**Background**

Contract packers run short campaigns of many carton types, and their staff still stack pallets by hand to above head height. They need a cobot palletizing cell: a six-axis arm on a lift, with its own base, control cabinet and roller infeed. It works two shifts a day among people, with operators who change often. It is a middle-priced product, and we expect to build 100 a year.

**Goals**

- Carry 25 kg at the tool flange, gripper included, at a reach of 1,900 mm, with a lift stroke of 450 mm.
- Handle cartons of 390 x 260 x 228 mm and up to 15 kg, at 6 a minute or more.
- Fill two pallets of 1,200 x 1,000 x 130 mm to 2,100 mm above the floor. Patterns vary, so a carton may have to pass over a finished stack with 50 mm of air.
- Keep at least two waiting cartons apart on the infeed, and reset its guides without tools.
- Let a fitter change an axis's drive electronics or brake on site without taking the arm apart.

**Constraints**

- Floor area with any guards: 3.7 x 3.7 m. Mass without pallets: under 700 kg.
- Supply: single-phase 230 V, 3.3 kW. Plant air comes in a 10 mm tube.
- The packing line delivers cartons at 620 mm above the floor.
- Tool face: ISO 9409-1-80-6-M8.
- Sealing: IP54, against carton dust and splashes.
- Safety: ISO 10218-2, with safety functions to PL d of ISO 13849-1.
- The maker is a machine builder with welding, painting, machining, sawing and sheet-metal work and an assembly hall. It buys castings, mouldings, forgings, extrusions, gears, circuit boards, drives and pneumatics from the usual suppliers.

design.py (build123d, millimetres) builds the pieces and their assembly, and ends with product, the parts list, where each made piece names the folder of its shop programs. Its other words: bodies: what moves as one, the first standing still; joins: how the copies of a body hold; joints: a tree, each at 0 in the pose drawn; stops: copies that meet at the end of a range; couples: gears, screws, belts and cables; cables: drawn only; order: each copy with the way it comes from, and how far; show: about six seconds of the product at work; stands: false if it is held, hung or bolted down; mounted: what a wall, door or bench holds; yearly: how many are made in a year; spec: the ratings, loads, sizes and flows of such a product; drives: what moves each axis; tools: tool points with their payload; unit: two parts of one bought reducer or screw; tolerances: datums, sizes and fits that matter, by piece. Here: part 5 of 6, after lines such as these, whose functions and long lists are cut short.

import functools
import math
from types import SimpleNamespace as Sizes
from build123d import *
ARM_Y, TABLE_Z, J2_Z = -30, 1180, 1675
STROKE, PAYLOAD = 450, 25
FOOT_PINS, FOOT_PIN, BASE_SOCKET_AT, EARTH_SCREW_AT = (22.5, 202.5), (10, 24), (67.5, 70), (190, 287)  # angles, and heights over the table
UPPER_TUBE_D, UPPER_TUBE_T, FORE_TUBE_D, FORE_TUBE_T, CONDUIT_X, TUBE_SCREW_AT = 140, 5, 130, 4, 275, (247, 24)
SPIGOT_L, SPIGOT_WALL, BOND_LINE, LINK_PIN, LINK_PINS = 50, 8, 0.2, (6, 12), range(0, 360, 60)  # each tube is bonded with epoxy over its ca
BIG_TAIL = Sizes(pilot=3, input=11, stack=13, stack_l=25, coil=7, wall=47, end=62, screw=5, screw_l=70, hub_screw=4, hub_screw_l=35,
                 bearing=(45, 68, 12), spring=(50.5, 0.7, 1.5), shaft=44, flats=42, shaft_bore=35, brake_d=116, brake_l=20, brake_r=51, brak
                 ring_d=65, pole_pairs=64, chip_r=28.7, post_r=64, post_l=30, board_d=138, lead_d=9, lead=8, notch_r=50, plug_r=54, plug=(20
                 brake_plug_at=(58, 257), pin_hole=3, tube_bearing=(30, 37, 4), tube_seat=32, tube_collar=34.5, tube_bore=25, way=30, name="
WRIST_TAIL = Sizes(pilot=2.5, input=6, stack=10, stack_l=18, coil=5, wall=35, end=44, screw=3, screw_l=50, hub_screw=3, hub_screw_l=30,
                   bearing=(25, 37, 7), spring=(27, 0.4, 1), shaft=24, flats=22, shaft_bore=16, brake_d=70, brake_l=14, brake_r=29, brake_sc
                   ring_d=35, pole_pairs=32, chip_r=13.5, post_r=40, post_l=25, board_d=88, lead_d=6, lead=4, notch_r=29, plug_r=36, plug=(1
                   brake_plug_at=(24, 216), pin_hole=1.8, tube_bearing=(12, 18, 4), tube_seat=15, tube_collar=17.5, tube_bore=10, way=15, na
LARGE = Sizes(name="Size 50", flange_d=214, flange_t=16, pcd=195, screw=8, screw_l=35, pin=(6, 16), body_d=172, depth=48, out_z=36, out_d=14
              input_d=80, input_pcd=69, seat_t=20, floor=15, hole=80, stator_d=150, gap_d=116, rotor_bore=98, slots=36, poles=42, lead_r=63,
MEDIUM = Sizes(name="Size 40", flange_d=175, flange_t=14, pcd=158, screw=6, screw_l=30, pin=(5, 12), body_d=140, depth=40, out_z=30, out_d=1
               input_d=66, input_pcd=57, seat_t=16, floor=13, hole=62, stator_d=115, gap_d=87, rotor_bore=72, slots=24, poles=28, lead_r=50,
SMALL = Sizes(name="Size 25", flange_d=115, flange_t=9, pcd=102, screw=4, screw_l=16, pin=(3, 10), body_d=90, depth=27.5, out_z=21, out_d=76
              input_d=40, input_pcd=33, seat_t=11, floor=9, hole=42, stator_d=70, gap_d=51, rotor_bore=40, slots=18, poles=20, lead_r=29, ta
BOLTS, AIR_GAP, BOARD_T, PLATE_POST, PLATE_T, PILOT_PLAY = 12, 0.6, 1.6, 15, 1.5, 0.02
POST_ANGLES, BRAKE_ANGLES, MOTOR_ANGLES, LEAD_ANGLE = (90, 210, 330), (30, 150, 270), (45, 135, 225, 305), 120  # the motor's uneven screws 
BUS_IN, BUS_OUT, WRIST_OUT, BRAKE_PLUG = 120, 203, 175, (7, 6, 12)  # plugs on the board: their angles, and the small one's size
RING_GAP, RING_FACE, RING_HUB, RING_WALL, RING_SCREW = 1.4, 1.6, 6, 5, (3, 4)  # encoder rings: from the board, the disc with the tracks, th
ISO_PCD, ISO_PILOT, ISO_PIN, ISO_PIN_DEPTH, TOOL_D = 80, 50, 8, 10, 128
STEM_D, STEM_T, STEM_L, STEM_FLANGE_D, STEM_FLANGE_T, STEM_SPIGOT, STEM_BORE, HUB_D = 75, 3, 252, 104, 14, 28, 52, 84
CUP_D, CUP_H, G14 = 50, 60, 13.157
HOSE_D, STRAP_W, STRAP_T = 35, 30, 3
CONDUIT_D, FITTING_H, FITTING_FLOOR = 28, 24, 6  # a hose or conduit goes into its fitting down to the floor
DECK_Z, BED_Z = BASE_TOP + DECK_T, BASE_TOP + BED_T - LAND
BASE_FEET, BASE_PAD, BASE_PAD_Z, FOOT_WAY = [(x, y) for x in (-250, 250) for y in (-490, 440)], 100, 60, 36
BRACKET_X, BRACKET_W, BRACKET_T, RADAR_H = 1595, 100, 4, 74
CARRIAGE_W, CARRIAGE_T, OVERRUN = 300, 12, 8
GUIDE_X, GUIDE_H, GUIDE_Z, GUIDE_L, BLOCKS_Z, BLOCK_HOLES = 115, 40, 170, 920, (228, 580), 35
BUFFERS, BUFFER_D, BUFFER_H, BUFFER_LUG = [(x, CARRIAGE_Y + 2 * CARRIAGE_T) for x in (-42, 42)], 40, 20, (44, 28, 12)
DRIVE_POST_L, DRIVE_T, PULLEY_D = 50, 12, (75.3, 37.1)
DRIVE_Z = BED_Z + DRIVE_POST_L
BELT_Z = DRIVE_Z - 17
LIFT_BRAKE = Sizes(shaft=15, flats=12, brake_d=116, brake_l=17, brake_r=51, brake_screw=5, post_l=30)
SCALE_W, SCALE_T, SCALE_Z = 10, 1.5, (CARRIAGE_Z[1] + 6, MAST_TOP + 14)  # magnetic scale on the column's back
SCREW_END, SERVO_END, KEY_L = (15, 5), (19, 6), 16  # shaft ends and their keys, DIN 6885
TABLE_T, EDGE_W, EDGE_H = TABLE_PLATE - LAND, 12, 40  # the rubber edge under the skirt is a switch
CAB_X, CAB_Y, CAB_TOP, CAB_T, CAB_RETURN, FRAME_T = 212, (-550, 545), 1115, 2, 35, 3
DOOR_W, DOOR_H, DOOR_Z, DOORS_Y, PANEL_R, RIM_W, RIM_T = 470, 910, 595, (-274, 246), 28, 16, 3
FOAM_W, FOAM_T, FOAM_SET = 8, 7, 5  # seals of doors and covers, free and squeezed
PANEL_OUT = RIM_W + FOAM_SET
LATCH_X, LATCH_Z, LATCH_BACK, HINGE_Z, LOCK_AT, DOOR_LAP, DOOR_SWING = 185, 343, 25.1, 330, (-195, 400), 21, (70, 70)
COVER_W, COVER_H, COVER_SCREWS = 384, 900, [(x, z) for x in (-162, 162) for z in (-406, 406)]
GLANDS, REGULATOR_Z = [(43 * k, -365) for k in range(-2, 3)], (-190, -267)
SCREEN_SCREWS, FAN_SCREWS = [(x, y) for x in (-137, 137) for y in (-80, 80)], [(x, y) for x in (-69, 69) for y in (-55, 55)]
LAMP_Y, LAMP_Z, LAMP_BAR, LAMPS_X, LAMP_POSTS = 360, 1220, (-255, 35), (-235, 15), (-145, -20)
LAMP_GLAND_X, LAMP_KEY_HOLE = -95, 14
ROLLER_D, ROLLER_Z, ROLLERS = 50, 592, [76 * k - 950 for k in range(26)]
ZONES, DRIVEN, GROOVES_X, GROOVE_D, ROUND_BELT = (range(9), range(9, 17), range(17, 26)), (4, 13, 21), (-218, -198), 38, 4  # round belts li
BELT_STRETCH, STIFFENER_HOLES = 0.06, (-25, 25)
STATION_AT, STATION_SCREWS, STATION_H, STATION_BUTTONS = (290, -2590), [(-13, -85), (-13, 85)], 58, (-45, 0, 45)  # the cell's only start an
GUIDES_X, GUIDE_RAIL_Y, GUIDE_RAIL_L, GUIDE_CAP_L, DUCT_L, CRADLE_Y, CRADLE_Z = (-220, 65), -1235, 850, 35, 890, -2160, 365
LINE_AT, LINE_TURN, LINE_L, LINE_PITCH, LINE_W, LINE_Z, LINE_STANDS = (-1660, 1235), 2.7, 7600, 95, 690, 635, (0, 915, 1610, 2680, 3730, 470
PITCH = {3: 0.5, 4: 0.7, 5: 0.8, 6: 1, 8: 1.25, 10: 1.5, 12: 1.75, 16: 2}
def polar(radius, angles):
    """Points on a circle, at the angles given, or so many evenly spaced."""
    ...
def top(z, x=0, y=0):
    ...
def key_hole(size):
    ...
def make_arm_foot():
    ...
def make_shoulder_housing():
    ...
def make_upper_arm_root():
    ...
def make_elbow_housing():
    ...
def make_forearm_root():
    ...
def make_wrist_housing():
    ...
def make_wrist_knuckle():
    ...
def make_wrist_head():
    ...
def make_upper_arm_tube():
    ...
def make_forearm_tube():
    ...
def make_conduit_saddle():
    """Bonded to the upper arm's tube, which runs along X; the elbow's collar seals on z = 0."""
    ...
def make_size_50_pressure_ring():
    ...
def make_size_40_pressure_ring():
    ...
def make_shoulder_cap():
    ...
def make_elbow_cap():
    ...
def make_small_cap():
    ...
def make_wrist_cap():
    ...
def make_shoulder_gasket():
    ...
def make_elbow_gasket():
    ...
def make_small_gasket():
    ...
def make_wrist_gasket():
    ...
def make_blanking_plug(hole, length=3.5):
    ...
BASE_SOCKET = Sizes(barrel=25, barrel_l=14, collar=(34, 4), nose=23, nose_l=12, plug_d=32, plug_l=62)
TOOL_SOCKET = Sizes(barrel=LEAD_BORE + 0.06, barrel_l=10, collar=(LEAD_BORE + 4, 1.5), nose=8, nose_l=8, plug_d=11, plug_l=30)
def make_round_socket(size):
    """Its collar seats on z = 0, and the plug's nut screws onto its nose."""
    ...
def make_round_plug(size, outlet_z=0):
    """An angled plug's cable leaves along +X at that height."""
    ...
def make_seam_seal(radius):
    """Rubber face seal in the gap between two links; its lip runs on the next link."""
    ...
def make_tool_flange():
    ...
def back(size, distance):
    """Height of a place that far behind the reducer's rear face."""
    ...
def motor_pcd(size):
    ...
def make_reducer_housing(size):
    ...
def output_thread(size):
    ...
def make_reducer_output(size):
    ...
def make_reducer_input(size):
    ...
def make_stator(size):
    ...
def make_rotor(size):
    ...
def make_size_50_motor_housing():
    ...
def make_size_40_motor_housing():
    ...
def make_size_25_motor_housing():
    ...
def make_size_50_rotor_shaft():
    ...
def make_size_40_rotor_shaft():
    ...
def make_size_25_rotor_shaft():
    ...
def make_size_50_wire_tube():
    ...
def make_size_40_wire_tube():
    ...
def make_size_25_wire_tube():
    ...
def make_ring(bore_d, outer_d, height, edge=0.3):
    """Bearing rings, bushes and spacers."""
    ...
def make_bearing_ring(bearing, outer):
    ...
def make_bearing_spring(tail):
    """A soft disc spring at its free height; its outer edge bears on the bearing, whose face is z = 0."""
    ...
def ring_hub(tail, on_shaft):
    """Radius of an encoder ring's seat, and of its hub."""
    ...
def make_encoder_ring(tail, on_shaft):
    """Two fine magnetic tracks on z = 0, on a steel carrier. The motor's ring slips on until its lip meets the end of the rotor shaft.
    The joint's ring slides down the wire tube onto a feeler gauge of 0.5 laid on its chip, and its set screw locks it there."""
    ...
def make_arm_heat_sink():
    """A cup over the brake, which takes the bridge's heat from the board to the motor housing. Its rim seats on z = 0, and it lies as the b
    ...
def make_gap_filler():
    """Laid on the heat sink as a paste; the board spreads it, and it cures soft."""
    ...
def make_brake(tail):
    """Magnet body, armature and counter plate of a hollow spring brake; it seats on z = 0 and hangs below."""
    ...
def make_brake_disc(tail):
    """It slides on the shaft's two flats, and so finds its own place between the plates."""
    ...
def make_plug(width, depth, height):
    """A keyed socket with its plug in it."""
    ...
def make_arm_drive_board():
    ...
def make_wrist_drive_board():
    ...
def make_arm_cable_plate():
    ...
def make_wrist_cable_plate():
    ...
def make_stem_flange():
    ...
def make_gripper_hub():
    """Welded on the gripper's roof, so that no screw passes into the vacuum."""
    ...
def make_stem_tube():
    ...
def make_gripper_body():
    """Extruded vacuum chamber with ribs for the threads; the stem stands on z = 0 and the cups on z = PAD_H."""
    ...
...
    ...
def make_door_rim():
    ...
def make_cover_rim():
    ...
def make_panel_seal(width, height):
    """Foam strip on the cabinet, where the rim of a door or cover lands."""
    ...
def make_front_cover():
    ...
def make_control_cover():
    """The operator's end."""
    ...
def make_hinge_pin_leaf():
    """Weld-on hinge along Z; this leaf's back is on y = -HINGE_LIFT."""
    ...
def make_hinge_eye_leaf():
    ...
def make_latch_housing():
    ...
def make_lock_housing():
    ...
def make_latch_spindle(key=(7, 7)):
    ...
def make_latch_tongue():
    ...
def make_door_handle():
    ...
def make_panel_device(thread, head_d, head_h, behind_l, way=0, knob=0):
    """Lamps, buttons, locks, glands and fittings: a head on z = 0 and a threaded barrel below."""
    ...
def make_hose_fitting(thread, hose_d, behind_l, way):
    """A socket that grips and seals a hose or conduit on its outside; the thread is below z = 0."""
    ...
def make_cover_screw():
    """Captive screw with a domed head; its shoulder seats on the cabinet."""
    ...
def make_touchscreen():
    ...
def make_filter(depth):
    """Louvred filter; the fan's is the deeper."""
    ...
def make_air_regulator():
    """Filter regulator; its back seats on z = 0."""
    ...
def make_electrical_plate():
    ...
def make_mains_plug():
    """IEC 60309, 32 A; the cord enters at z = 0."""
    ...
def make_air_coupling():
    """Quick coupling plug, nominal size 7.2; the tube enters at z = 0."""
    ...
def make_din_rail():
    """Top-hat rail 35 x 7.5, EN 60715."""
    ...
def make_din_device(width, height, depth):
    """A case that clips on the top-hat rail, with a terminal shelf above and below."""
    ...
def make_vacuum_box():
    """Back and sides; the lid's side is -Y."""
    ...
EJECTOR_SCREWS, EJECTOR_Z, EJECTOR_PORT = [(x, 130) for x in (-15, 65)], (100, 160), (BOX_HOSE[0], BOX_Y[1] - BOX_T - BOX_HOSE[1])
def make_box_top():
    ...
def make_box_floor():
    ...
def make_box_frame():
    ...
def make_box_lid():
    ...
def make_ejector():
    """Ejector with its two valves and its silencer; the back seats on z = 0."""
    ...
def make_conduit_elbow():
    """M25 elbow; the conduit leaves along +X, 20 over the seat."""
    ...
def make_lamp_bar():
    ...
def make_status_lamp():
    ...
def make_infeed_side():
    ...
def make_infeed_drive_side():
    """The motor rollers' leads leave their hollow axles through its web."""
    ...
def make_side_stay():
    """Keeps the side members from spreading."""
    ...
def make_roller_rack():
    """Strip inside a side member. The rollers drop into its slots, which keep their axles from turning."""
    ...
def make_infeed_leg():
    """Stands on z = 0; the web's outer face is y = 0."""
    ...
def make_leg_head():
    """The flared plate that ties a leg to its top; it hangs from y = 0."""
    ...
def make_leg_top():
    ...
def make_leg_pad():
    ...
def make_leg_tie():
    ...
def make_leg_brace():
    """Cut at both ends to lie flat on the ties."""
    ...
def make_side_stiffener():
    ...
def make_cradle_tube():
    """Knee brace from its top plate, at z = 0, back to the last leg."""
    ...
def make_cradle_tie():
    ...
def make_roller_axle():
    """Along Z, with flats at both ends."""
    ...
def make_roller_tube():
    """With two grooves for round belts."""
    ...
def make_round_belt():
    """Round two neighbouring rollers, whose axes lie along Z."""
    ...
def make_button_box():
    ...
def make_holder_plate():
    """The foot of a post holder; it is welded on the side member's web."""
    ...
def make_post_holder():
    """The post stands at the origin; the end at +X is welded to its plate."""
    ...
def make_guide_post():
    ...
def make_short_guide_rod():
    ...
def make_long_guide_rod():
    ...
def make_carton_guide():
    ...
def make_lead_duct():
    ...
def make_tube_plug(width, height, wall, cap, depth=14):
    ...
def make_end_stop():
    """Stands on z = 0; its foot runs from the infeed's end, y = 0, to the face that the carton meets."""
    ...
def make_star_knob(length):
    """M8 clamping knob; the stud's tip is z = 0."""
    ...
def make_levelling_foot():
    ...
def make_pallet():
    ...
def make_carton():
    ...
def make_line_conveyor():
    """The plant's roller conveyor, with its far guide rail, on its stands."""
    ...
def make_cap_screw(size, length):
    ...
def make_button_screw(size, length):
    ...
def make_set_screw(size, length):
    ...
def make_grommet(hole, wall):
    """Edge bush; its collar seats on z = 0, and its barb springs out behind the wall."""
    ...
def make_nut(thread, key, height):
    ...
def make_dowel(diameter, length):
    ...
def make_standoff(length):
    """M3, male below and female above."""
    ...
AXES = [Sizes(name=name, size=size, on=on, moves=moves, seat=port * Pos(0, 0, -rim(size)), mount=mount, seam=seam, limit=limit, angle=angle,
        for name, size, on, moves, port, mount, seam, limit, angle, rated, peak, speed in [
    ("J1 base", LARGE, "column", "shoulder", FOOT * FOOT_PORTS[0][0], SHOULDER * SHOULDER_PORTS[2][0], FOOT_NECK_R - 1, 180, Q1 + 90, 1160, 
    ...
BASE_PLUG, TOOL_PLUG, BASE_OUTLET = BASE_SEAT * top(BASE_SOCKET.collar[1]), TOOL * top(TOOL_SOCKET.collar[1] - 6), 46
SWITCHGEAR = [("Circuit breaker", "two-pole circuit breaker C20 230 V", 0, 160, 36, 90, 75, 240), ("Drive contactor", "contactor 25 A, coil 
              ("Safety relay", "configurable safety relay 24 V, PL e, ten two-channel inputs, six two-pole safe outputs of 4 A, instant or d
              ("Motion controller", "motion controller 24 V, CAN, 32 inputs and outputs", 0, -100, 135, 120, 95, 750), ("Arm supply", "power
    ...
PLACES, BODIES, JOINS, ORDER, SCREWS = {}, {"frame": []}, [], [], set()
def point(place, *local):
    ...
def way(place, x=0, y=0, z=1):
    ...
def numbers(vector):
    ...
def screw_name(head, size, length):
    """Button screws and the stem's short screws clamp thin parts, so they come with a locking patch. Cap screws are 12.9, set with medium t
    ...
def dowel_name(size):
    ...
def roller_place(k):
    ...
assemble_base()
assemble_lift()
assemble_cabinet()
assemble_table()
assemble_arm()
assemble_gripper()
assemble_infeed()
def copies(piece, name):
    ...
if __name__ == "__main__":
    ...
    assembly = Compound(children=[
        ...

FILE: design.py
        *copies(make_guide_block(), "Guide block"),  # Guide block
        *copies(make_lift_column(), "Lift column"),  # Lift column
        *copies(make_nut_plate(), "Nut plate"),  # Nut plate
        *copies(make_column_head(), "Column head"),  # Column head
        *copies(make_carriage_plate(), "Carriage plate"),  # Carriage plate
        *copies(make_buffer_lug(), "Buffer lug"),  # Buffer lug
        *copies(make_grommet(25, 6), "Grommet 25x6"),  # Grommet 25x6
        *copies(make_ball_screw(), "Ball screw"),  # Ball screw
        *copies(make_ball_nut(), "Ball nut"),  # Ball nut
        *copies(make_cap_screw(8, 20), "Cap screw M8x20"),  # Cap screw M8x20
        *copies(make_drive_plate(), "Drive plate"),  # Drive plate
        *copies(make_screw_support(), "Screw bearing unit"),  # Screw bearing unit
        *copies(make_ring(20, 32, 52), "Screw bearing sleeve"),  # Screw bearing sleeve
        *copies(make_cap_screw(6, 30), "Cap screw M6x30"),  # Cap screw M6x30
        *copies(make_nut(20, 30, 11), "Screw lock nut"),  # Screw lock nut
        *copies(make_servo(), "Lift servo motor"),  # Lift servo motor
        *copies(make_servo_shaft(), "Lift servo shaft"),  # Lift servo shaft
        *copies(make_cap_screw(5, 25), "Cap screw M5x25"),  # Cap screw M5x25
        *copies(make_nut(5, 8, 4.7), "Nut M5"),  # Nut M5
        *copies(make_key(SCREW_END), "Screw key"),  # Screw key
        *copies(make_pulley(PULLEY_D[0], SCREW_END), "Screw pulley"),  # Screw pulley
        *copies(make_set_screw(4, 5), "Set screw"),  # Set screw
        *copies(make_key(SERVO_END), "Motor key"),  # Motor key
        *copies(make_pulley(PULLEY_D[1], SERVO_END), "Motor pulley"),  # Motor pulley
        *copies(make_lift_belt(), "Lift belt"),  # Lift belt
        *copies(make_ring(5.3, 10, LIFT_BRAKE.post_l), "Brake spacer"),  # Brake spacer
        *copies(make_brake(LIFT_BRAKE), "Lift brake"),  # Lift brake
        *copies(make_brake_disc(LIFT_BRAKE), "Lift brake disc"),  # Lift brake disc
        *copies(make_cap_screw(5, 50), "Cap screw M5x50"),  # Cap screw M5x50
        *copies(make_lift_scale(), "Lift scale"),  # Lift scale
        *copies(make_read_head(), "Lift read head"),  # Lift read head
        *copies(make_button_screw(4, 20), "Button screw M4x20 with nylon patch"),  # Button screw M4x20 with nylon patch
        *copies(make_ring(11, 22, DRIVE_Z - BED_Z), "Drive spacer"),  # Drive spacer
        *copies(make_cap_screw(10, 75), "Cap screw M10x75"),  # Cap screw M10x75
        *copies(make_cabinet_floor(), "Cabinet floor"),  # Cabinet floor
        *copies(make_cabinet_door_frame(), "Cabinet door frame"),  # Cabinet door frame
        *copies(make_cabinet_wall(), "Cabinet wall"),  # Cabinet wall
        *copies(make_cabinet_end(), "Cabinet end"),  # Cabinet end
        *copies(make_cabinet_roof(), "Cabinet roof"),  # Cabinet roof
        *copies(make_hinge_pin_leaf(), "Hinge pin leaf"),  # Hinge pin leaf
        *copies(make_panel_seal(DOOR_W, DOOR_H), "Door seal"),  # Door seal
        *copies(make_panel_seal(COVER_W, COVER_H), "Cover seal"),  # Cover seal
        *copies(make_filter(14), "Outlet filter"),  # Outlet filter
        *copies(make_electrical_plate(), "Electrical plate"),  # Electrical plate
        *copies(make_din_rail(), "DIN rail"),  # DIN rail
        *copies(make_button_screw(5, 10), "Button screw M5x10 with nylon patch"),  # Button screw M5x10 with nylon patch
        *copies(make_din_device(*SWITCHGEAR[0][4:7]), "Circuit breaker"),  # Circuit breaker
        *copies(make_din_device(*SWITCHGEAR[1][4:7]), "Drive contactor"),  # Drive contactor
        *copies(make_din_device(*SWITCHGEAR[2][4:7]), "Safety relay"),  # Safety relay
        *copies(make_din_device(*SWITCHGEAR[3][4:7]), "Control supply"),  # Control supply
        *copies(make_din_device(*SWITCHGEAR[4][4:7]), "Motion controller"),  # Motion controller
        *copies(make_din_device(*SWITCHGEAR[5][4:7]), "Arm supply"),  # Arm supply
        *copies(make_din_device(*SWITCHGEAR[6][4:7]), "Lift servo drive"),  # Lift servo drive
        *copies(make_din_device(*SWITCHGEAR[7][4:7]), "Brake chopper"),  # Brake chopper
        *copies(make_din_device(*SWITCHGEAR[8][4:7]), "Bus breaker"),  # Bus breaker
        *copies(make_din_device(*SWITCHGEAR[9][4:7]), "Terminal strip"),  # Terminal strip
        *copies(make_din_device(*SWITCHGEAR[10][4:7]), "Bus contactor"),  # Bus contactor
        *copies(make_din_device(*SWITCHGEAR[11][4:7]), "Brake supply"),  # Brake supply
        *copies(make_din_device(*SWITCHGEAR[12][4:7]), "Braking resistor"),  # Braking resistor
        *copies(make_din_device(*SWITCHGEAR[13][4:7]), "Edge evaluator"),  # Edge evaluator
        *copies(make_din_device(*SWITCHGEAR[14][4:7]), "Lift speed monitor"),  # Lift speed monitor
        *copies(make_din_device(*SWITCHGEAR[15][4:7]), "Lift braking resistor"),  # Lift braking resistor
        *copies(make_ring(6.6, 14, 20), "Plate spacer"),  # Plate spacer
        *copies(make_button_screw(6, 30), "Button screw M6x30 with nylon patch"),  # Button screw M6x30 with nylon patch
        *copies(make_nut(6, 10, 5.2), "Nut M6"),  # Nut M6
        *copies(make_button_screw(6, 12), "Button screw M6x12 with nylon patch"),  # Button screw M6x12 with nylon patch
        *copies(make_front_door(), "Front door"),  # Front door
        *copies(make_door_rim(), "Door rim"),  # Door rim
        *copies(make_hinge_eye_leaf(), "Hinge eye leaf"),  # Hinge eye leaf
        *copies(make_door_handle(), "Door handle"),  # Door handle
        *copies(make_latch_housing(), "Latch housing"),  # Latch housing
        *copies(make_latch_spindle(), "Latch spindle"),  # Latch spindle
        *copies(make_nut(20, 26, 5), "Panel nut M20"),  # Panel nut M20
        *copies(make_latch_tongue(), "Latch tongue"),  # Latch tongue
        *copies(make_rear_door(), "Rear door"),  # Rear door
        *copies(make_lock_housing(), "Lock housing"),  # Lock housing
        *copies(make_latch_spindle((9, 2)), "Lock barrel"),  # Lock barrel
        *copies(make_front_cover(), "Front cover"),  # Front cover
        *copies(make_cover_rim(), "Cover rim"),  # Cover rim
        *copies(make_panel_device(20, 30, 24, 10, way=4.5), "Lead gland"),  # Lead gland
        *copies(make_panel_device(20, 30, 24, 10, way=9), "Twin lead gland"),  # Twin lead gland
        *copies(make_panel_device(20, 30, 24, 10, way=13), "Cable gland"),  # Cable gland
        *copies(make_air_regulator(), "Air filter regulator"),  # Air filter regulator
        *copies(make_button_screw(6, 10), "Button screw M6x10 with nylon patch"),  # Button screw M6x10 with nylon patch
        *copies(make_cover_screw(), "Cover screw"),  # Cover screw
        *copies(make_control_cover(), "Control cover"),  # Control cover
        *copies(make_panel_device(22, 30, 11, 45), "Start button"),  # Start button
        *copies(make_nut(22, 27, 5), "Panel nut M22"),  # Panel nut M22
        *copies(make_panel_device(22, 30, 10, 45, knob=40), "Emergency stop button"),  # Emergency stop button
        *copies(make_panel_device(22, 30, 11, 45), "Reset button"),  # Reset button
        *copies(make_panel_device(22, 64, 8, 45, knob=46), "Main switch"),  # Main switch
        *copies(make_panel_device(22, 30, 16, 45), "Brake release switch"),  # Brake release switch
        *copies(make_touchscreen(), "Touchscreen"),  # Touchscreen
        *copies(make_filter(50), "Filter fan"),  # Filter fan
        *copies(make_mains_plug(), "Mains plug"),  # Mains plug
        *copies(make_air_coupling(), "Air coupling"),  # Air coupling
        *copies(make_dowel(*FOOT_PIN), "Dowel 10x24"),  # Dowel 10x24
        *copies(make_lift_table(), "Lift table"),  # Lift table
        *copies(make_table_skirt(), "Table skirt"),  # Table skirt
        *copies(make_switching_edge(), "Switching edge"),  # Switching edge
        *copies(make_vacuum_box(), "Vacuum box"),  # Vacuum box
        *copies(make_box_floor(), "Box floor"),  # Box floor
        *copies(make_box_top(), "Box top"),  # Box top
        *copies(make_box_frame(), "Box frame"),  # Box frame
        *copies(make_grommet(34, 2), "Grommet 34x2"),  # Grommet 34x2
        *copies(make_ejector(), "Vacuum ejector"),  # Vacuum ejector
        *copies(make_hose_fitting(25, HOSE_D, 8, 19), "Hose fitting"),  # Hose fitting
        *copies(make_panel_device(50, 60, 5, 10, way=HOSE_D + 0.2), "Hose gland"),  # Hose gland
        *copies(make_nut(50, 58, 5), "Panel nut M50"),  # Panel nut M50
        *copies(make_conduit_elbow(), "Conduit elbow"),  # Conduit elbow
        *copies(make_nut(25, 32, 5), "Panel nut M25"),  # Panel nut M25
        *copies(make_box_lid(), "Box lid"),  # Box lid
        *copies(make_button_screw(4, 6), "Button screw M4x6 with nylon patch"),  # Button screw M4x6 with nylon patch
        *copies(make_ring(9, 22, LAMP_Z - TABLE_Z), "Lamp spacer"),  # Lamp spacer
        *copies(make_lamp_bar(), "Lamp bar"),  # Lamp bar
        *copies(make_cap_screw(8, 55), "Cap screw M8x55"),  # Cap screw M8x55
        *copies(make_blanking_plug(LAMP_KEY_HOLE), "Lamp bar plug"),  # Lamp bar plug
        *copies(make_tube_plug(30, 30, 3, 3, 10), "Bar end plug"),  # Bar end plug
        *copies(make_status_lamp(), "Green status lamp"),  # Green status lamp
        *copies(make_status_lamp(), "Amber status lamp"),  # Amber status lamp
        *copies(make_hose_fitting(20, CONDUIT_D, 6, 14), "Conduit gland"),  # Conduit gland
        *copies(make_arm_foot(), "Arm foot"),  # Arm foot
        *copies(make_round_socket(BASE_SOCKET), "Base socket"),  # Base socket
        *copies(make_round_plug(BASE_SOCKET, BASE_OUTLET), "Base plug"),  # Base plug
        *copies(make_shoulder_housing(), "Shoulder housing"),  # Shoulder housing
        *copies(make_upper_arm_tube(), "Upper arm tube"),  # Upper arm tube
        *copies(make_upper_arm_root(), "Upper arm root"),  # Upper arm root
        *copies(make_elbow_housing(), "Elbow housing"),  # Elbow housing
        *copies(make_forearm_tube(), "Forearm tube"),  # Forearm tube
        *copies(make_dowel(*LINK_PIN), "Link pin"),  # Link pin
        *copies(make_conduit_saddle(), "Conduit saddle"),  # Conduit saddle
        *copies(make_forearm_root(), "Forearm root"),  # Forearm root
        *copies(make_wrist_housing(), "Wrist housing"),  # Wrist housing
        *copies(make_wrist_knuckle(), "Wrist knuckle"),  # Wrist knuckle
        *copies(make_wrist_head(), "Wrist head"),  # Wrist head
        *copies(make_tool_flange(), "Tool flange"),  # Tool flange
        *copies(make_reducer_housing(LARGE), "Size 50 reducer housing"),  # Size 50 reducer housing
        *copies(make_reducer_output(LARGE), "Size 50 reducer output"),  # Size 50 reducer output
        *copies(make_reducer_input(LARGE), "Size 50 reducer input"),  # Size 50 reducer input
        *copies(make_dowel(*LARGE.pin), "Dowel 6x16"),  # Dowel 6x16
        *copies(make_size_50_rotor_shaft(), "Size 50 rotor shaft"),  # Size 50 rotor shaft
        *copies(make_cap_screw(4, 35), "Cap screw M4x35"),  # Cap screw M4x35
        *copies(make_rotor(LARGE), "Size 50 motor rotor"),  # Size 50 motor rotor
        *copies(make_bearing_ring(BIG_TAIL.bearing, False), "Arm tail bearing inner ring"),  # Arm tail bearing inner ring
        *copies(make_bearing_ring(BIG_TAIL.bearing, True), "Arm tail bearing outer ring"),  # Arm tail bearing outer ring
        *copies(make_bearing_spring(BIG_TAIL), "Arm bearing spring"),  # Arm bearing spring
        *copies(make_size_50_motor_housing(), "Size 50 motor housing"),  # Size 50 motor housing
        *copies(make_stator(LARGE), "Size 50 motor stator"),  # Size 50 motor stator
        *copies(make_cap_screw(5, 70), "Cap screw M5x70"),  # Cap screw M5x70
        *copies(make_brake(BIG_TAIL), "Arm brake"),  # Arm brake
        *copies(make_brake_disc(BIG_TAIL), "Arm brake disc"),  # Arm brake disc
        *copies(make_cap_screw(4, 30), "Cap screw M4x30"),  # Cap screw M4x30
        *copies(make_encoder_ring(BIG_TAIL, True), "Arm motor encoder ring"),  # Arm motor encoder ring
        *copies(make_set_screw(*RING_SCREW), "Ring set screw"),  # Ring set screw
        *copies(make_bearing_ring(BIG_TAIL.tube_bearing, False), "Arm tube bearing inner ring"),  # Arm tube bearing inner ring
        *copies(make_bearing_ring(BIG_TAIL.tube_bearing, True), "Arm tube bearing outer ring"),  # Arm tube bearing outer ring
        *copies(make_arm_heat_sink(), "Arm heat sink"),  # Arm heat sink
        *copies(make_gap_filler(), "Gap filler"),  # Gap filler
        *copies(make_size_50_wire_tube(), "Size 50 wire tube"),  # Size 50 wire tube
        *copies(make_standoff(30), "Standoff M3x30"),  # Standoff M3x30
        *copies(make_arm_drive_board(), "Arm drive board"),  # Arm drive board
        *copies(make_plug(*BIG_TAIL.plug), "Arm bus plug"),  # Arm bus plug
        *copies(make_plug(*BIG_TAIL.motor_plug), "Arm motor plug"),  # Arm motor plug
        *copies(make_plug(*BRAKE_PLUG), "Brake plug"),  # Brake plug
        *copies(make_encoder_ring(BIG_TAIL, False), "Arm joint encoder ring"),  # Arm joint encoder ring
        *copies(make_standoff(15), "Standoff M3x15"),  # Standoff M3x15
        *copies(make_arm_cable_plate(), "Arm cable plate"),  # Arm cable plate
        *copies(make_grommet(32, 1.5), "Grommet 32x1.5"),  # Grommet 32x1.5
        *copies(make_button_screw(3, 6), "Button screw M3x6 with nylon patch"),  # Button screw M3x6 with nylon patch
        *copies(make_size_50_pressure_ring(), "Size 50 pressure ring"),  # Size 50 pressure ring
        *copies(make_cap_screw(8, 35), "Cap screw M8x35"),  # Cap screw M8x35
        *copies(make_seam_seal(AXES[0].seam), "Size 50 seam seal"),  # Size 50 seam seal
        *copies(make_blanking_plug(key_hole(LARGE), 6), "Size 50 blanking plug"),  # Size 50 blanking plug
        *copies(make_reducer_housing(MEDIUM), "Size 40 reducer housing"),  # Size 40 reducer housing
        *copies(make_reducer_output(MEDIUM), "Size 40 reducer output"),  # Size 40 reducer output
        *copies(make_reducer_input(MEDIUM), "Size 40 reducer input"),  # Size 40 reducer input
        *copies(make_dowel(*MEDIUM.pin), "Dowel 5x12"),  # Dowel 5x12
        *copies(make_size_40_rotor_shaft(), "Size 40 rotor shaft"),  # Size 40 rotor shaft
        *copies(make_rotor(MEDIUM), "Size 40 motor rotor"),  # Size 40 motor rotor
        *copies(make_size_40_motor_housing(), "Size 40 motor housing"),  # Size 40 motor housing
        *copies(make_stator(MEDIUM), "Size 40 motor stator"),  # Size 40 motor stator
        *copies(make_size_40_wire_tube(), "Size 40 wire tube"),  # Size 40 wire tube
        *copies(make_size_40_pressure_ring(), "Size 40 pressure ring"),  # Size 40 pressure ring
        *copies(make_brake(BIG_TAIL), "Elbow brake"),  # Elbow brake
        *copies(make_brake_disc(BIG_TAIL), "Elbow brake disc"),  # Elbow brake disc
        *copies(make_seam_seal(AXES[2].seam), "Size 40 seam seal"),  # Size 40 seam seal
        *copies(make_reducer_housing(SMALL), "Size 25 reducer housing"),  # Size 25 reducer housing
        *copies(make_reducer_output(SMALL), "Size 25 reducer output"),  # Size 25 reducer output
        *copies(make_reducer_input(SMALL), "Size 25 reducer input"),  # Size 25 reducer input
        *copies(make_dowel(*SMALL.pin), "Dowel 3x10"),  # Dowel 3x10
        *copies(make_size_25_rotor_shaft(), "Size 25 rotor shaft"),  # Size 25 rotor shaft
        *copies(make_cap_screw(3, 30), "Cap screw M3x30"),  # Cap screw M3x30
        *copies(make_rotor(SMALL), "Size 25 motor rotor"),  # Size 25 motor rotor
        *copies(make_bearing_ring(WRIST_TAIL.bearing, False), "Wrist tail bearing inner ring"),  # Wrist tail bearing inner ring
        *copies(make_bearing_ring(WRIST_TAIL.bearing, True), "Wrist tail bearing outer ring"),  # Wrist tail bearing outer ring
        *copies(make_bearing_spring(WRIST_TAIL), "Wrist bearing spring"),  # Wrist bearing spring

        *copies(make_size_25_motor_housing(), "Size 25 motor housing"),  # Size 25 motor housing
        *copies(make_stator(SMALL), "Size 25 motor stator"),  # Size 25 motor stator
        *copies(make_cap_screw(3, 50), "Cap screw M3x50"),  # Cap screw M3x50
        *copies(make_brake(WRIST_TAIL), "Wrist brake"),  # Wrist brake
        *copies(make_brake_disc(WRIST_TAIL), "Wrist brake disc"),  # Wrist brake disc
        *copies(make_cap_screw(3, 20), "Cap screw M3x20"),  # Cap screw M3x20
        *copies(make_encoder_ring(WRIST_TAIL, True), "Wrist motor encoder ring"),  # Wrist motor encoder ring
        *copies(make_bearing_ring(WRIST_TAIL.tube_bearing, False), "Wrist tube bearing inner ring"),  # Wrist tube bearing inner ring
        *copies(make_bearing_ring(WRIST_TAIL.tube_bearing, True), "Wrist tube bearing outer ring"),  # Wrist tube bearing outer ring
        *copies(make_size_25_wire_tube(), "Size 25 wire tube"),  # Size 25 wire tube
        *copies(make_standoff(25), "Standoff M3x25"),  # Standoff M3x25
        *copies(make_wrist_drive_board(), "Wrist drive board"),  # Wrist drive board
        *copies(make_plug(*WRIST_TAIL.plug), "Wrist bus plug"),  # Wrist bus plug
        *copies(make_plug(*WRIST_TAIL.motor_plug), "Wrist motor plug"),  # Wrist motor plug
        *copies(make_encoder_ring(WRIST_TAIL, False), "Wrist joint encoder ring"),  # Wrist joint encoder ring
        *copies(make_wrist_cable_plate(), "Wrist cable plate"),  # Wrist cable plate
        *copies(make_grommet(17, 1.5), "Grommet 17x1.5"),  # Grommet 17x1.5
        *copies(make_cap_screw(4, 16), "Cap screw M4x16"),  # Cap screw M4x16
        *copies(make_seam_seal(AXES[3].seam), "Size 25 seam seal"),  # Size 25 seam seal
        *copies(make_blanking_plug(key_hole(SMALL)), "Size 25 blanking plug"),  # Size 25 blanking plug
        *copies(make_shoulder_gasket(), "Shoulder gasket"),  # Shoulder gasket
        *copies(make_shoulder_cap(), "Shoulder cap"),  # Shoulder cap
        *copies(make_conduit_elbow(), "Swivel elbow"),  # Swivel elbow
        *copies(make_elbow_gasket(), "Elbow gasket"),  # Elbow gasket
        *copies(make_elbow_cap(), "Rear elbow cap"),  # Rear elbow cap
        *copies(make_elbow_cap(), "Elbow cap"),  # Elbow cap
        *copies(make_small_gasket(), "Small gasket"),  # Small gasket
        *copies(make_small_cap(), "Small cap"),  # Small cap
        *copies(make_wrist_gasket(), "Wrist gasket"),  # Wrist gasket
        *copies(make_wrist_cap(), "Wrist cap"),  # Wrist cap
        *copies(make_dowel(ISO_PIN, 20), "Tool dowel"),  # Tool dowel
        *copies(make_round_socket(TOOL_SOCKET), "Tool socket"),  # Tool socket
        *copies(make_round_plug(TOOL_SOCKET), "Tool plug"),  # Tool plug
        *copies(make_stem_flange(), "Stem flange"),  # Stem flange
        *copies(make_cap_screw(8, 16), "Cap screw M8x16 with nylon patch"),  # Cap screw M8x16 with nylon patch
        *copies(make_gripper_body(), "Gripper body"),  # Gripper body
        *copies(make_gripper_hub(), "Gripper hub"),  # Gripper hub
        *copies(make_gripper_gasket(), "Gripper gasket"),  # Gripper gasket
        *copies(make_gripper_end(), "Gripper end"),  # Gripper end
        *copies(make_button_screw(5, 20), "Button screw M5x20 with nylon patch"),  # Button screw M5x20 with nylon patch
        *copies(make_suction_cup(), "Suction cup"),  # Suction cup
        *copies(make_panel_device(G14, 42, 28, 7), "Vacuum switch"),  # Vacuum switch
        *copies(make_stem_tube(), "Stem tube"),  # Stem tube
        *copies(make_hose_strap(UPPER_TUBE_D), "Upper arm strap"),  # Upper arm strap
        *copies(make_hose_strap(FORE_TUBE_D), "Forearm strap"),  # Forearm strap
        *copies(make_hose_strap(STEM_D), "Stem strap"),  # Stem strap
        *copies(make_infeed_side(), "Infeed side"),  # Infeed side
        *copies(make_infeed_drive_side(), "Infeed drive side"),  # Infeed drive side
        *copies(make_roller_rack(), "Roller rack"),  # Roller rack
        *copies(make_side_stiffener(), "Side stiffener"),  # Side stiffener
        *copies(make_post_holder(), "Post holder"),  # Post holder
        *copies(make_holder_plate(), "Holder plate"),  # Holder plate
        *copies(make_lead_duct(), "Lead duct"),  # Lead duct
        *copies(make_button_screw(5, 50), "Button screw M5x50 with nylon patch"),  # Button screw M5x50 with nylon patch
        *copies(make_tube_plug(30, 40, 1.5, 6), "Duct plug"),  # Duct plug
        *copies(make_infeed_leg(), "Infeed leg"),  # Infeed leg
        *copies(make_leg_tie(), "Leg tie"),  # Leg tie
        *copies(make_leg_pad(), "Leg pad"),  # Leg pad
        *copies(make_leg_top(), "Leg top"),  # Leg top
        *copies(make_leg_head(), "Leg head"),  # Leg head
        *copies(make_leg_brace(), "Leg brace"),  # Leg brace
        *copies(make_cradle_tube(), "Cradle tube"),  # Cradle tube
        *copies(make_cradle_tie(), "Cradle tie"),  # Cradle tie
        *copies(make_button_screw(8, 20), "Button screw M8x20 with nylon patch"),  # Button screw M8x20 with nylon patch
        *copies(make_nut(8, 13, 6.8), "Nut M8"),  # Nut M8
        *copies(make_side_stay(), "Side stay"),  # Side stay
        *copies(make_roller_axle(), "Motor roller axle"),  # Motor roller axle
        *copies(make_roller_tube(), "Motor roller"),  # Motor roller
        *copies(make_roller_axle(), "Roller axle"),  # Roller axle
        *copies(make_roller_tube(), "Roller"),  # Roller
        *copies(make_round_belt(), "Roller belt"),  # Roller belt
        *copies(make_end_stop(), "End stop"),  # End stop
        *copies(make_barrel_sensor(18, 0, 42), "Carton sensor"),  # Carton sensor
        *copies(make_nut(18, 24, 5), "Panel nut M18"),  # Panel nut M18
        *copies(make_button_box(), "Button box"),  # Button box
        *copies(make_guide_post(), "Guide post"),  # Guide post
        *copies(make_star_knob(25), "Clamping knob"),  # Clamping knob
        *copies(make_carton_guide(), "Carton guide"),  # Carton guide
        *copies(make_short_guide_rod(), "Short guide rod"),  # Short guide rod
        *copies(make_tube_plug(20, 40, 1.5, GUIDE_CAP_L), "Guide plug"),  # Guide plug
        *copies(make_long_guide_rod(), "Long guide rod"),  # Long guide rod
        *copies(make_pallet(), "Pallet"),  # Pallet
        *copies(make_carton(), "Carton"),  # Carton
        *copies(make_line_conveyor(), "Line conveyor"),  # Line conveyor
        *copies(make_levelling_foot(), "Line conveyor foot"),  # Line conveyor foot
    ])


def made(material, finish, *names):
    return {name: {"folder": name.lower().replace(" ", "_"), "material": material, "finish": finish} for name in names}


def bought(name, material, finish, grams, *threads, **more):
    listed = [thread for group in threads for thread in group]
    return {"bought": name, "material": material, "finish": finish, "grams": grams, **({"threads": listed} if listed else {}), **more}


def tapped(size, start, end, points=((0, 0),), pitch=None, male=False):
    return [{"male": male, "d": size, "pitch": pitch or PITCH[size], "from": [round(x, 4), round(y, 4), start], "to": [round(x, 4), round(y, 4), end]} for x, y in points]


def stud(size, length, pitch=None):
    return tapped(size, 0, -length, pitch=pitch, male=True)


def set_screw_hole(diameter, end):
    return [{"male": False, "d": 4, "pitch": PITCH[4], "from": [0, -diameter / 2, 0], "to": [0, -end[0] / 2, 0]}]


def drive_pieces(size, rated, motor, amps, grams):
    tail, steel = size.tail, "alloy steel"
    kind, bearing = ("strain wave", "crossed roller bearing") if size is SMALL else ("cycloidal", "angular contact main bearings")
    reducer = f"{kind} reducer, hollow unit {size.name[5:]}, {size.ratio} to 1, {rated} N m, with {bearing} and seals"
    frameless = f"frameless torque motor {size.stator_d} x {tail.stack_l}, bore {size.rotor_bore}, {motor} N m at {amps} A, 48 V"
    brake = f"hollow spring-applied brake {size.brake[1]} N m, 48 V, {tail.brake_d} x {tail.brake_l}"
    return {
        f"{size.name} reducer housing": bought(reducer, steel, "grey steel", grams[0], tapped(tail.screw, -size.depth, 11 - size.depth, polar(motor_pcd(size) / 2, MOTOR_ANGLES))),
        f"{size.name} reducer output": bought(reducer, "bearing steel", "bright steel", grams[1], tapped(size.screw, size.out_z, size.out_z - output_thread(size), polar(size.out_pcd / 2, BOLTS))),
        f"{size.name} reducer input": bought(reducer, steel, "bright steel", grams[2], tapped(tail.hub_screw, back(size, tail.input), back(size, tail.input - 7.5), polar(size.input_pcd / 2, 4))),
        f"{size.name} motor stator": bought(frameless, "laminated silicon steel and copper", "copper", grams[3]),
        f"{size.name} motor rotor": bought(frameless, "steel ring with neodymium magnets", "nickel", grams[4]),
        f"{size.name} seam seal": bought(f"face seal ring for joint size {size.name[5:]}", "rubber NBR", "black rubber", grams[5]),
        f"{size.brake[0]} brake": bought(brake, "steel", "blackened steel", grams[6]),
        f"{size.brake[0]} brake disc": bought(brake, "steel with friction lining", "grey steel", grams[7]),
        dowel_name(size): {"bought": "ISO2338 {}x{}".format(*size.pin)},
        **made("aluminium 6061-T6", "aluminium", f"{size.name} motor housing"),
        **made("mild steel S235", "bright steel", f"{size.name} wire tube"),  # it grows with the rotor shaft when warm, and leaves the bearing between them free
        **made("steel C45", "bright steel", f"{size.name} rotor shaft")}


def ring_piece(tail, on_shaft, grams):
    (seat, hub), z = ring_hub(tail, on_shaft), RING_FACE + RING_HUB / 2
    name = f"nonius encoder ring {tail.ring_d}, axial, {tail.pole_pairs} and {tail.pole_pairs - 1} pole pairs, on a {'shaft' if on_shaft else 'tube'} hub"
    return bought(name, "steel with magnetised rubber", "dark grey plastic", grams, [{"male": False, "d": RING_SCREW[0], "pitch": PITCH[RING_SCREW[0]], "from": [hub, 0, z], "to": [seat, 0, z]}])


def tail_pieces(tail, bearing, tube_bearing, amps, grams):
    bearing = f"deep groove ball bearing {bearing}-2RS {' x '.join(map(str, tail.bearing))}"
    tube_bearing = f"deep groove ball bearing {tube_bearing}-ZZ {' x '.join(map(str, tail.tube_bearing))}"
    return {
        f"{tail.name} tail bearing inner ring": bought(bearing, "bearing steel", "bright steel", grams[0]),
        f"{tail.name} tail bearing outer ring": bought(bearing, "bearing steel", "bright steel", grams[0]),
        f"{tail.name} tube bearing inner ring": bought(tube_bearing, "bearing steel", "bright steel", grams[1]),
        f"{tail.name} tube bearing outer ring": bought(tube_bearing, "bearing steel", "bright steel", grams[1]),
        f"{tail.name} bearing spring": bought(f"disc spring for ball bearings, {tail.bearing[1] - 0.5} x {tail.spring[0]} x {tail.spring[1]}", "spring steel", "blackened steel", round(grams[0] / 7, 1), flexible=True),
        f"{tail.name} motor encoder ring": ring_piece(tail, True, grams[2]),
        f"{tail.name} joint encoder ring": ring_piece(tail, False, grams[2]),
        f"{tail.name} bus plug": bought(f"keyed plug and socket, two poles of {amps} A and four of 5 A, crimp contacts", "PA6", "black plastic", amps // 7),
        f"{tail.name} motor plug": bought(f"keyed plug and socket, three poles, {amps} A", "PA6", "yellow plastic", amps // 6),
        **made("FR4", "green", f"{tail.name} drive board"),
        **made("aluminium 5052-H32", "aluminium", f"{tail.name} cable plate")}


WHITE, RED, BLACK, SLATE, PALE = "#ececec paint", "#c8201e paint", "#333335 paint", "#2b303a paint", "#d9dadb paint"
GUIDE, BALL_SCREW = "profile rail and carriage 25, standard, 920 long, 26.5 kN", "ball screw and nut 25 x 10, thread 600 long, 29 kN"
SERVO, SUPPORT = "servo motor 230 V 750 W, 2.4 N m, 3000 rpm, with brake 3.2 N m and absolute encoder", "flanged bearing unit FK20, two angular contact bearings"
SCREW_BRAKE = f"spring-applied brake 10 N m, 24 V, {LIFT_BRAKE.brake_d} x {LIFT_BRAKE.brake_l}"
ROLLER, MOTOR_ROLLER = "conveyor roller 50 x 482, two grooves, axle 12 with flats, on ball bearings", "motor roller 50 x 482, two grooves, axle 12 with flats, 48 V 50 W, with its own driver and CAN"
HINGE, LATCH, KEY_LOCK = "weld-on hinge 12 x 60", "quarter-turn latch M20, square head", "cam lock M20, with key"

PIECES = {
    **made("mild steel S235", SLATE, "Front beam", "Side beam", "Cross beam", "Deck", "Bed plate", "Base pad", "Anchor lug", "Loop post", "Mast", "Mast foot", "Mast cap"),
    **made("mild steel S235", BLACK, "Lift column", "Nut plate", "Column head", "Carriage plate", "Buffer lug", "Loop shelf", "Drive plate", "Lift table", "Table skirt", "Lamp bar"),
    **made("steel DC01", "#505052 paint", "Vacuum box", "Box top", "Box floor", "Box frame", "Box lid"),
    **made("steel DC01", WHITE, "Cabinet floor", "Cabinet door frame", "Cabinet wall", "Cabinet end", "Cabinet roof", "Front door", "Rear door", "Front cover", "Control cover", "Radar hood"),
    **made("mild steel S235", WHITE, "Door rim", "Cover rim"),
    **made("galvanised steel DX51D", "zinc steel", "Electrical plate"),
    **made("mild steel S235", "zinc steel", "Rail bracket", "End stop"),
    **made("aluminium 6063-T6", "aluminium", "Pallet rail", "Gripper body"),
    **made("aluminium A356", WHITE, "Arm foot", "Shoulder housing", "Upper arm root", "Elbow housing", "Forearm root", "Wrist housing", "Wrist knuckle", "Wrist head"),
    **made("aluminium 6061-T6", WHITE, "Upper arm tube", "Forearm tube", "Conduit saddle"),
    **made("steel C45", "zinc steel", "Size 50 pressure ring", "Size 40 pressure ring"),
    **made("aluminium 6061-T6", RED, "Shoulder cap", "Elbow cap", "Small cap", "Wrist cap"),
    "Rear elbow cap": made("aluminium 6061-T6", WHITE, "Elbow cap")["Elbow cap"],
    **made("aluminium 6061-T6", "aluminium", "Tool flange", "Stem flange", "Stem tube", "Gripper hub", "Gripper end", "Arm heat sink"),
    **made("mild steel S235", PALE, "Infeed side", "Infeed drive side", "Roller rack", "Side stiffener", "Holder plate", "Post holder", "Lead duct", "Infeed leg", "Leg top", "Leg head", "Leg pad", "Leg tie", "Leg brace",
           "Cradle tube", "Cradle tie"),
    **made("mild steel S235", "zinc steel", "Side stay"),
    **made("stainless steel 304", "stainless steel", "Guide post", "Short guide rod", "Long guide rod", "Carton guide"),
    **made("rubber NBR", "black rubber", "Shoulder gasket", "Elbow gasket", "Small gasket", "Wrist gasket", "Gripper gasket"),
    **{f"{size.name} blanking plug": bought(f"blanking plug {key_hole(size)} mm", "TPE", "#ececec plastic", key_hole(size) / 50) for size in (LARGE, SMALL)},
    **{f"{name} plug": bought(f"blanking plug {hole} mm", "TPE", "black plastic", hole / 20) for name, hole in (("Deck", FOOT_WAY), ("Lamp bar", LAMP_KEY_HOLE))},
    **{f"{name} seal": bought(f"self-adhesive sealing strip {FOAM_W} x {FOAM_T}", "foam EPDM", "black rubber", 18) for name in ("Door", "Cover")},
    "Base socket": bought("circular panel socket M23, two poles of 70 A, four signal poles and earth, thread M25 x 1.5, with a seal in its collar", "brass", "nickel", 90, stud(BASE_SOCKET.barrel, BASE_SOCKET.barrel_l, 1.5),
                          tapped(BASE_SOCKET.nose, BASE_SOCKET.collar[1], BASE_SOCKET.collar[1] + BASE_SOCKET.nose_l, pitch=1, male=True)),
    "Base plug": bought("angled circular plug M23, two poles of 70 A, four signal poles and earth, crimp contacts", "brass", "nickel", 190, tapped(BASE_SOCKET.nose, 0, BASE_SOCKET.nose_l + 1, pitch=1)),
    "Tool socket": bought("circular socket M8, four poles, 4 A, to press in", "brass", "nickel", 14, tapped(TOOL_SOCKET.nose, TOOL_SOCKET.collar[1], TOOL_SOCKET.collar[1] + TOOL_SOCKET.nose_l, pitch=1, male=True)),
    "Tool plug": bought("circular plug M8, four poles, 4 A, screw terminals", "PA6", "black plastic", 8, tapped(TOOL_SOCKET.nose, 0, TOOL_SOCKET.nose_l + 1, pitch=1)),
    "Brake plug": bought("keyed plug and socket, two poles, 2 A", "PA6", "white plastic", 0.6),
    **drive_pieces(LARGE, 1225, 9, 55, (9300, 3500, 1200, 1500, 560, 5, 1100, 170)),
    **drive_pieces(MEDIUM, 530, 4.3, 26, (5900, 2200, 800, 920, 370, 4, 1100, 170)),
    **drive_pieces(SMALL, 87, 1.25, 9, (1430, 420, 200, 260, 100, 3, 270, 40)),
    **tail_pieces(BIG_TAIL, 6909, 6706, 70, (65, 4, 58)),
    **tail_pieces(WRIST_TAIL, 6805, 6701, 30, (11, 1.5, 27)),
    "Gap filler": bought("two-part thermal gap filler, 4 W/mK, cures in place", "polyurethane", "#d9a0b0 rubber", 11),
    "Link pin": {"bought": "ISO2338 {}x{}".format(*LINK_PIN), "finish": WHITE},  # driven flush, filled and painted over
    **{screw_name(head, size, length): {"bought": f"{'ISO4762' if head == 'Cap' else 'ISO7380'} M{size}x{length}"} for head, size, length in sorted(SCREWS)},
    **{f"Standoff M3x{n}": bought(f"hexagon standoff M3 x {n}, male and female", "brass", "brass", round(n / 4.5, 1), stud(3, 6), tapped(3, n, n - 7)) for n in (PLATE_POST, WRIST_TAIL.post_l, BIG_TAIL.post_l)},
    **{f"Panel nut M{d}": bought(f"lock nut M{d} x {pitch}", "brass", "nickel", round(0.4 * d), tapped(d, 0, 5, pitch=pitch)) for d, pitch in ((12, 1), (18, 1), (20, 1.5), (22, 1), (25, 1.5), (32, 1.5), (50, 1.5))},
    **{name: bought(rating, *(("aluminium", "aluminium") if "resistor" in name else ("PC-ABS V0", "#9a9da1 plastic")), grams) for name, rating, *_, grams in SWITCHGEAR},
    "Levelling foot": bought("levelling foot M16 x 94, base 90", "steel", "black plastic", 290, tapped(16, 30, 124, male=True)),
    "Foot lock nut": {"bought": "ISO4035 M16"},
    "Set screw": {"bought": "ISO4026 M4x5"},
    "Ring set screw": bought("set screw M{} x {} with nylon tip".format(*RING_SCREW), "steel", "blackened steel", 0.15, stud(*RING_SCREW)),
    "Dowel 10x24": {"bought": "ISO2338 {}x{}".format(*FOOT_PIN)},
    **{f"Grommet {hole}x{wall}": bought(f"edge grommet for a hole of {hole} in a wall of {wall}", "rubber EPDM", "black rubber", round(hole * wall / 100, 1))
       for hole, wall in ((9, 4), (17, 1.5), (22, 4), (25, 6), (25, 8), (32, 1.5), (34, 2))},
    "Weld nut": bought("hexagon weld nut DIN 929 M6", "mild steel S235", "grey steel", 3, tapped(6, 0, 5)),
    "Nut M5": {"bought": "ISO4032 M5"},
    "Nut M6": {"bought": "ISO4032 M6"},
    "Nut M8": {"bought": "ISO4032 M8"},
    "Slot nut": bought("T-slot nut for profile, slot 10, M8", "steel", "zinc steel", 16, tapped(8, 0, -7)),
    "Radar sensor": bought("safety radar sensor 24 V, PL d, two safe outputs, range 5 m", "PC-ABS", "black plastic", 260, tapped(4, RADAR_H, RADAR_H - 9, [(-18, 0), (18, 0)])),
    "Lift buffer": bought(f"rubber buffer {BUFFER_D} x {BUFFER_H}, stud M8, 70 Shore A, 4 kN", "rubber NR", "black rubber", 55, stud(8, 10)),
    "Lift brake": bought(SCREW_BRAKE, "steel", "blackened steel", 1050, tapped(LIFT_BRAKE.brake_screw, 0, -LIFT_BRAKE.brake_l, polar(LIFT_BRAKE.brake_r, BRAKE_ANGLES))),
    "Lift scale": bought(f"self-adhesive magnetic scale {SCALE_W} x {SCALE_T}, poles of 5 mm, {SCALE_Z[1] - SCALE_Z[0]:g} long", "steel with magnetised rubber", "dark grey plastic", 30),
    "Lift read head": bought("safety read head for a magnetic scale, sine and cosine, PL d, gap 0.1 to 2 mm", "zinc", "nickel", 60),
    "Lift brake disc": bought(SCREW_BRAKE, "steel with friction lining", "grey steel", 150),
    "Brake spacer": bought(f"spacer sleeve 10 x 5.3 x {LIFT_BRAKE.post_l}", "steel", "zinc steel", 13),
    "Switching edge": bought(f"safety switching edge {EDGE_W} x {EDGE_H}, made up as a frame, self-adhesive, 8.2 kilohm, PL d", "rubber EPDM", "black rubber", 620),
    "Lift limit switch": bought("inductive limit switch M12 x 1, 24 V", "brass", "nickel", 30, tapped(12, 30, -18, pitch=1, male=True)),
    "Guide rail": bought(GUIDE, "bearing steel", "bright steel", 2950),
    "Guide block": bought(GUIDE, "bearing steel", "grey steel", 510, tapped(6, GUIDE_H, GUIDE_H - 10, BLOCK_SCREWS)),
    "Ball screw": bought(BALL_SCREW, "bearing steel", "bright steel", 2300, tapped(20, DRIVE_Z - 2, DRIVE_Z + DRIVE_T + 2, pitch=1, male=True)),
    "Ball nut": bought(BALL_SCREW, "bearing steel", "grey steel", 850),
    "Screw bearing unit": bought(SUPPORT, "steel", "blackened steel", 900),
    "Screw bearing sleeve": bought(SUPPORT, "bearing steel", "bright steel", 200),
    "Screw lock nut": bought("precision lock nut M20 x 1", "steel", "blackened steel", 35, tapped(20, 0, 11, pitch=1)),
    "Lift servo motor": bought(SERVO, "aluminium", "black paint", 3200),
    "Lift servo shaft": bought(SERVO, "steel", "bright steel", 320),
    "Screw pulley": bought("timing pulley HTD 5M, 48 teeth, 15 wide, bore 15 with keyway", "aluminium", "aluminium", 260, set_screw_hole(PULLEY_D[0], SCREW_END)),
    "Motor pulley": bought("timing pulley HTD 5M, 24 teeth, 15 wide, bore 19 with keyway", "steel", "grey steel", 150, set_screw_hole(PULLEY_D[1], SERVO_END)),
    **{f"{name} key": bought(f"parallel key DIN 6885 A {size} x {size} x {KEY_L}", "steel C45", "bright steel", size - 2) for name, (_, size) in (("Screw", SCREW_END), ("Motor", SERVO_END))},
    "Lift belt": bought("timing belt HTD 5M, 5 mm pitch, 15 wide, endless, 575 long", "rubber CR", "black rubber", 32),
    "Drive spacer": bought("spacer sleeve 22 x 11 x 50", "steel", "zinc steel", 110),
    "Plate spacer": bought("aluminium spacer 14 x 6.6 x 20", "aluminium", "aluminium", 6),
    "Lamp spacer": bought("aluminium spacer 22 x 9 x 40", "aluminium", "black paint", 34),
    "DIN rail": bought("top-hat rail 35 x 7.5, 370 long", "steel", "zinc steel", 120),
    "Hinge pin leaf": bought(HINGE, "mild steel S235", WHITE, 35),
    "Hinge eye leaf": bought(HINGE, "mild steel S235", WHITE, 25),
    "Latch housing": bought(LATCH, "zinc", "black paint", 38, stud(20, 21, 1.5)),
    "Latch spindle": bought(LATCH, "zinc", "black paint", 24, tapped(5, -LATCH_BACK - 2.5, 9.5 - LATCH_BACK)),
    "Latch tongue": bought("tongue 41 for quarter-turn latch", "steel", "zinc steel", 18),
    "Door handle": bought("flush pull 88 x 24", "PA6-GF30", "black plastic", 16, tapped(4, 0, 7, [(0, -32), (0, 32)])),
    "Lock housing": bought(KEY_LOCK, "zinc", "chrome", 40, stud(20, 21, 1.5)),
    "Lock barrel": bought(KEY_LOCK, "zinc", "chrome", 24, tapped(5, -LATCH_BACK - 2.5, 9.5 - LATCH_BACK)),
    "Cover screw": bought("captive cover screw M6, domed head 30", "stainless steel 304", "chrome", 50, tapped(6, -PANEL_OUT - CAB_T, -PANEL_OUT - CAB_T - 9, male=True)),
    "Cable gland": bought("cable gland M20 x 1.5", "PA6", "black plastic", 14, stud(20, 10, 1.5)),
    "Lead gland": bought("cable gland M20 x 1.5 with reducing seal for 3 to 7 mm", "PA6", "black plastic", 15, stud(20, 10, 1.5)),
    "Twin lead gland": bought("cable gland M20 x 1.5 with a seal for two leads of 4 mm", "PA6", "black plastic", 15, stud(20, 10, 1.5)),
    "Hose gland": bought(f"hose gland M50 x 1.5 for a hose of {HOSE_D} mm", "PA6", "black plastic", 30, stud(50, 10, 1.5)),
    "Loop fitting": bought(f"conduit fitting M32 x 1.5 for a conduit of {CONDUIT_D} mm", "PA6", "black plastic", 22, stud(32, 10, 1.5)),
    "Conduit gland": bought(f"conduit fitting M20 x 1.5 for a conduit of {CONDUIT_D} mm", "PA6", "black plastic", 14, stud(20, 6, 1.5)),
    "Conduit elbow": bought("conduit elbow M25 x 1.5", "PA6", "black plastic", 45, stud(25, 12, 1.5)),
    "Swivel elbow": bought("swivel conduit elbow M25 x 1.5, with a seal in its collar", "PA6", "black plastic", 55, stud(25, 12, 1.5)),
    "Air filter regulator": bought("air filter regulator G1/2, 0.5 to 8 bar", "aluminium", "grey paint", 520, tapped(6, 0, 12, [(0, z - sum(REGULATOR_Z) / 2) for z in REGULATOR_Z])),
    "Start button": bought("push button 22 mm, 24 V", "PA6", "green plastic", 45, stud(22, 45, 1)),
    "Reset button": bought("push button 22 mm, lit, 24 V", "PA6", "blue plastic", 45, stud(22, 45, 1)),
    "Emergency stop button": bought("emergency stop button 22 mm, two break contacts", "PA6", "red plastic", 70, stud(22, 45, 1)),
    "Main switch": bought("rotary isolator switch 230 V 25 A, 22 mm", "PA6", "red plastic", 120, stud(22, 45, 1)),
    "Brake release switch": bought("key switch 22 mm, three positions, spring return to the middle, 60 V 6 A", "PA6", "black plastic", 60, stud(22, 45, 1)),
    "Button box": bought("push button box for three 22 mm devices, with flanges", "PC", "yellow plastic", 230, tapped(22, STATION_H, STATION_H - 47, [(0, y) for y in STATION_BUTTONS], 1)),
    "Touchscreen": bought("touchscreen 10 inch, 24 V", "PC-ABS", "black plastic", 1000, tapped(4, 0, 7, SCREEN_SCREWS)),
    "Filter fan": bought("filter fan 150 x 150, 24 V 5 W", "ABS V0", "light grey plastic", 450, tapped(4, 0, 7, FAN_SCREWS)),
    "Outlet filter": bought("outlet filter 150 x 150", "ABS V0", "light grey plastic", 120, tapped(4, 0, 7, FAN_SCREWS)),
    "Earth stud": bought("earth stud M6 for welding, with lug and nut", "mild steel S235", "copper", 7),
    "Air coupling": bought("quick coupling plug 7.2 for 10 mm tube", "brass", "nickel", 70),
    "Mains plug": bought("mains plug IEC 60309, 230 V 32 A", "PA6", "black plastic", 220),
    "Vacuum ejector": bought("vacuum ejector 300 l/min with suction and blow-off valves 24 V", "aluminium", "aluminium", 750, tapped(5, 0, 10, EJECTOR_SCREWS),
                             [{"male": False, "d": 25, "pitch": 1.5, "from": [EJECTOR_PORT[0], EJECTOR_Z[1], EJECTOR_PORT[1]], "to": [EJECTOR_PORT[0], EJECTOR_Z[1] - 12, EJECTOR_PORT[1]]}]),
    "Green status lamp": bought("signal lamp 24 V 1 W, green, M16 x 1", "PC", "#b5dcc8 plastic", 70, stud(16, 6, 1)),
    "Amber status lamp": bought("signal lamp 24 V 1 W, amber, M16 x 1", "PC", "#f3c995 plastic", 70, stud(16, 6, 1)),
    "Tool dowel": {"bought": "ISO2338 8x20"},
    "Suction cup": bought("bellows suction cup 50 mm, 2.5 folds, G1/4 male with check valve, 66 N", "rubber NBR", "#1c2433 rubber", 35, stud(G14, 5, 1.337)),
    "Hose fitting": bought(f"sealed hose fitting M25 x 1.5 for a spiral hose of {HOSE_D} mm", "PA6", "black plastic", 20, stud(25, 8, 1.5)),
    "Vacuum switch": bought("vacuum switch with CAN output, 18 to 60 V, G1/4", "PBT-GF30", "black plastic", 45, stud(G14, 7, 1.337)),
    **{f"{link} strap": bought(f"hose strap 30 wide for {d} mm tube", "rubber EPDM", "black rubber", round(d / 2)) for link, d in (("Upper arm", UPPER_TUBE_D), ("Forearm", FORE_TUBE_D), ("Stem", STEM_D))},
    "Roller axle": bought(ROLLER, "steel", "bright steel", 450),
    "Roller": bought(ROLLER, "galvanised steel", "zinc steel", 1000),
    "Motor roller axle": bought(MOTOR_ROLLER, "steel", "bright steel", 450),
    "Motor roller": bought(MOTOR_ROLLER, "galvanised steel", "zinc steel", 1650),
    "Roller belt": bought(f"round drive belt {ROUND_BELT} mm, endless, {round((math.pi * (GROOVE_D + ROUND_BELT) + 2 * (ROLLERS[1] - ROLLERS[0])) / (1 + BELT_STRETCH))} long", "TPU", "light grey plastic", 4),
    "Carton sensor": bought("photoelectric sensor M18 x 1, 24 V", "PBT-GF30", "black plastic", 40, tapped(18, 0, -40, pitch=1, male=True)),
    "Clamping knob": bought("star knob 48, M8 x 25", "PA6-GF30", "black plastic", 35, tapped(8, 0, 25, male=True)),
    "Beam plug": bought("ribbed tube plug 120 x 100", "LDPE", "black plastic", 70),
    "Bar end plug": bought("ribbed tube plug 30 x 30", "LDPE", "black plastic", 5),
    "Guide plug": bought(f"ribbed tube plug 40 x 20 with a nose of {GUIDE_CAP_L}", "LDPE", "black plastic", 16),
    "Duct plug": bought("ribbed tube plug 40 x 30", "LDPE", "white plastic", 8),
    "Pallet": bought("pallet 1200 x 1000", "plywood", "#e6d3c3 paint", 20000, prop=True),
    "Carton": bought("carton 390 x 260 x 228", "card", "#cba57f paint", 5000, prop=True),
    "Line conveyor": bought("roller conveyor 690 x 7600 on stands", "galvanised steel", "#bcc0c4 paint", 236000, tapped(16, 110, 126, [(x, s * LINE_W / 2) for x in LINE_STANDS for s in (-1, 1)]), prop=True),
    "Line conveyor foot": bought("levelling foot M16 x 94, base 90", "steel", "black plastic", 290, tapped(16, 30, 124, male=True), prop=True),
}


def hinge(name, on, moves, place, **more):
    return {"name": name, "type": "hinge", "on": on, "moves": moves, "at": point(place), "axis": numbers(way(place)), **more}


JOINTS = [{"name": "lift", "type": "slide", "on": "frame", "moves": "column", "at": [0, ARM_Y, TABLE_Z], "axis": [0, 0, 1], "range": [-OVERRUN, STROKE + OVERRUN]},
          hinge("lift screw", "frame", "lift screw", top(BELT_Z, 0, ARM_Y)), hinge("lift motor", "frame", "lift motor", top(BELT_Z, 0, SERVO_Y))]
for axis in AXES:
    JOINTS += [hinge(axis.name, axis.on, axis.moves, axis.seat * top(axis.size.out_z), range=[-axis.limit - axis.angle, axis.limit - axis.angle]),
               hinge(axis.name + " rotor", axis.on, axis.name + " rotor", axis.seat)]
JOINTS += [hinge(f"roller {k + 1}", "frame", f"roller {k + 1}", roller_place(k)) for k in range(len(ROLLERS))]
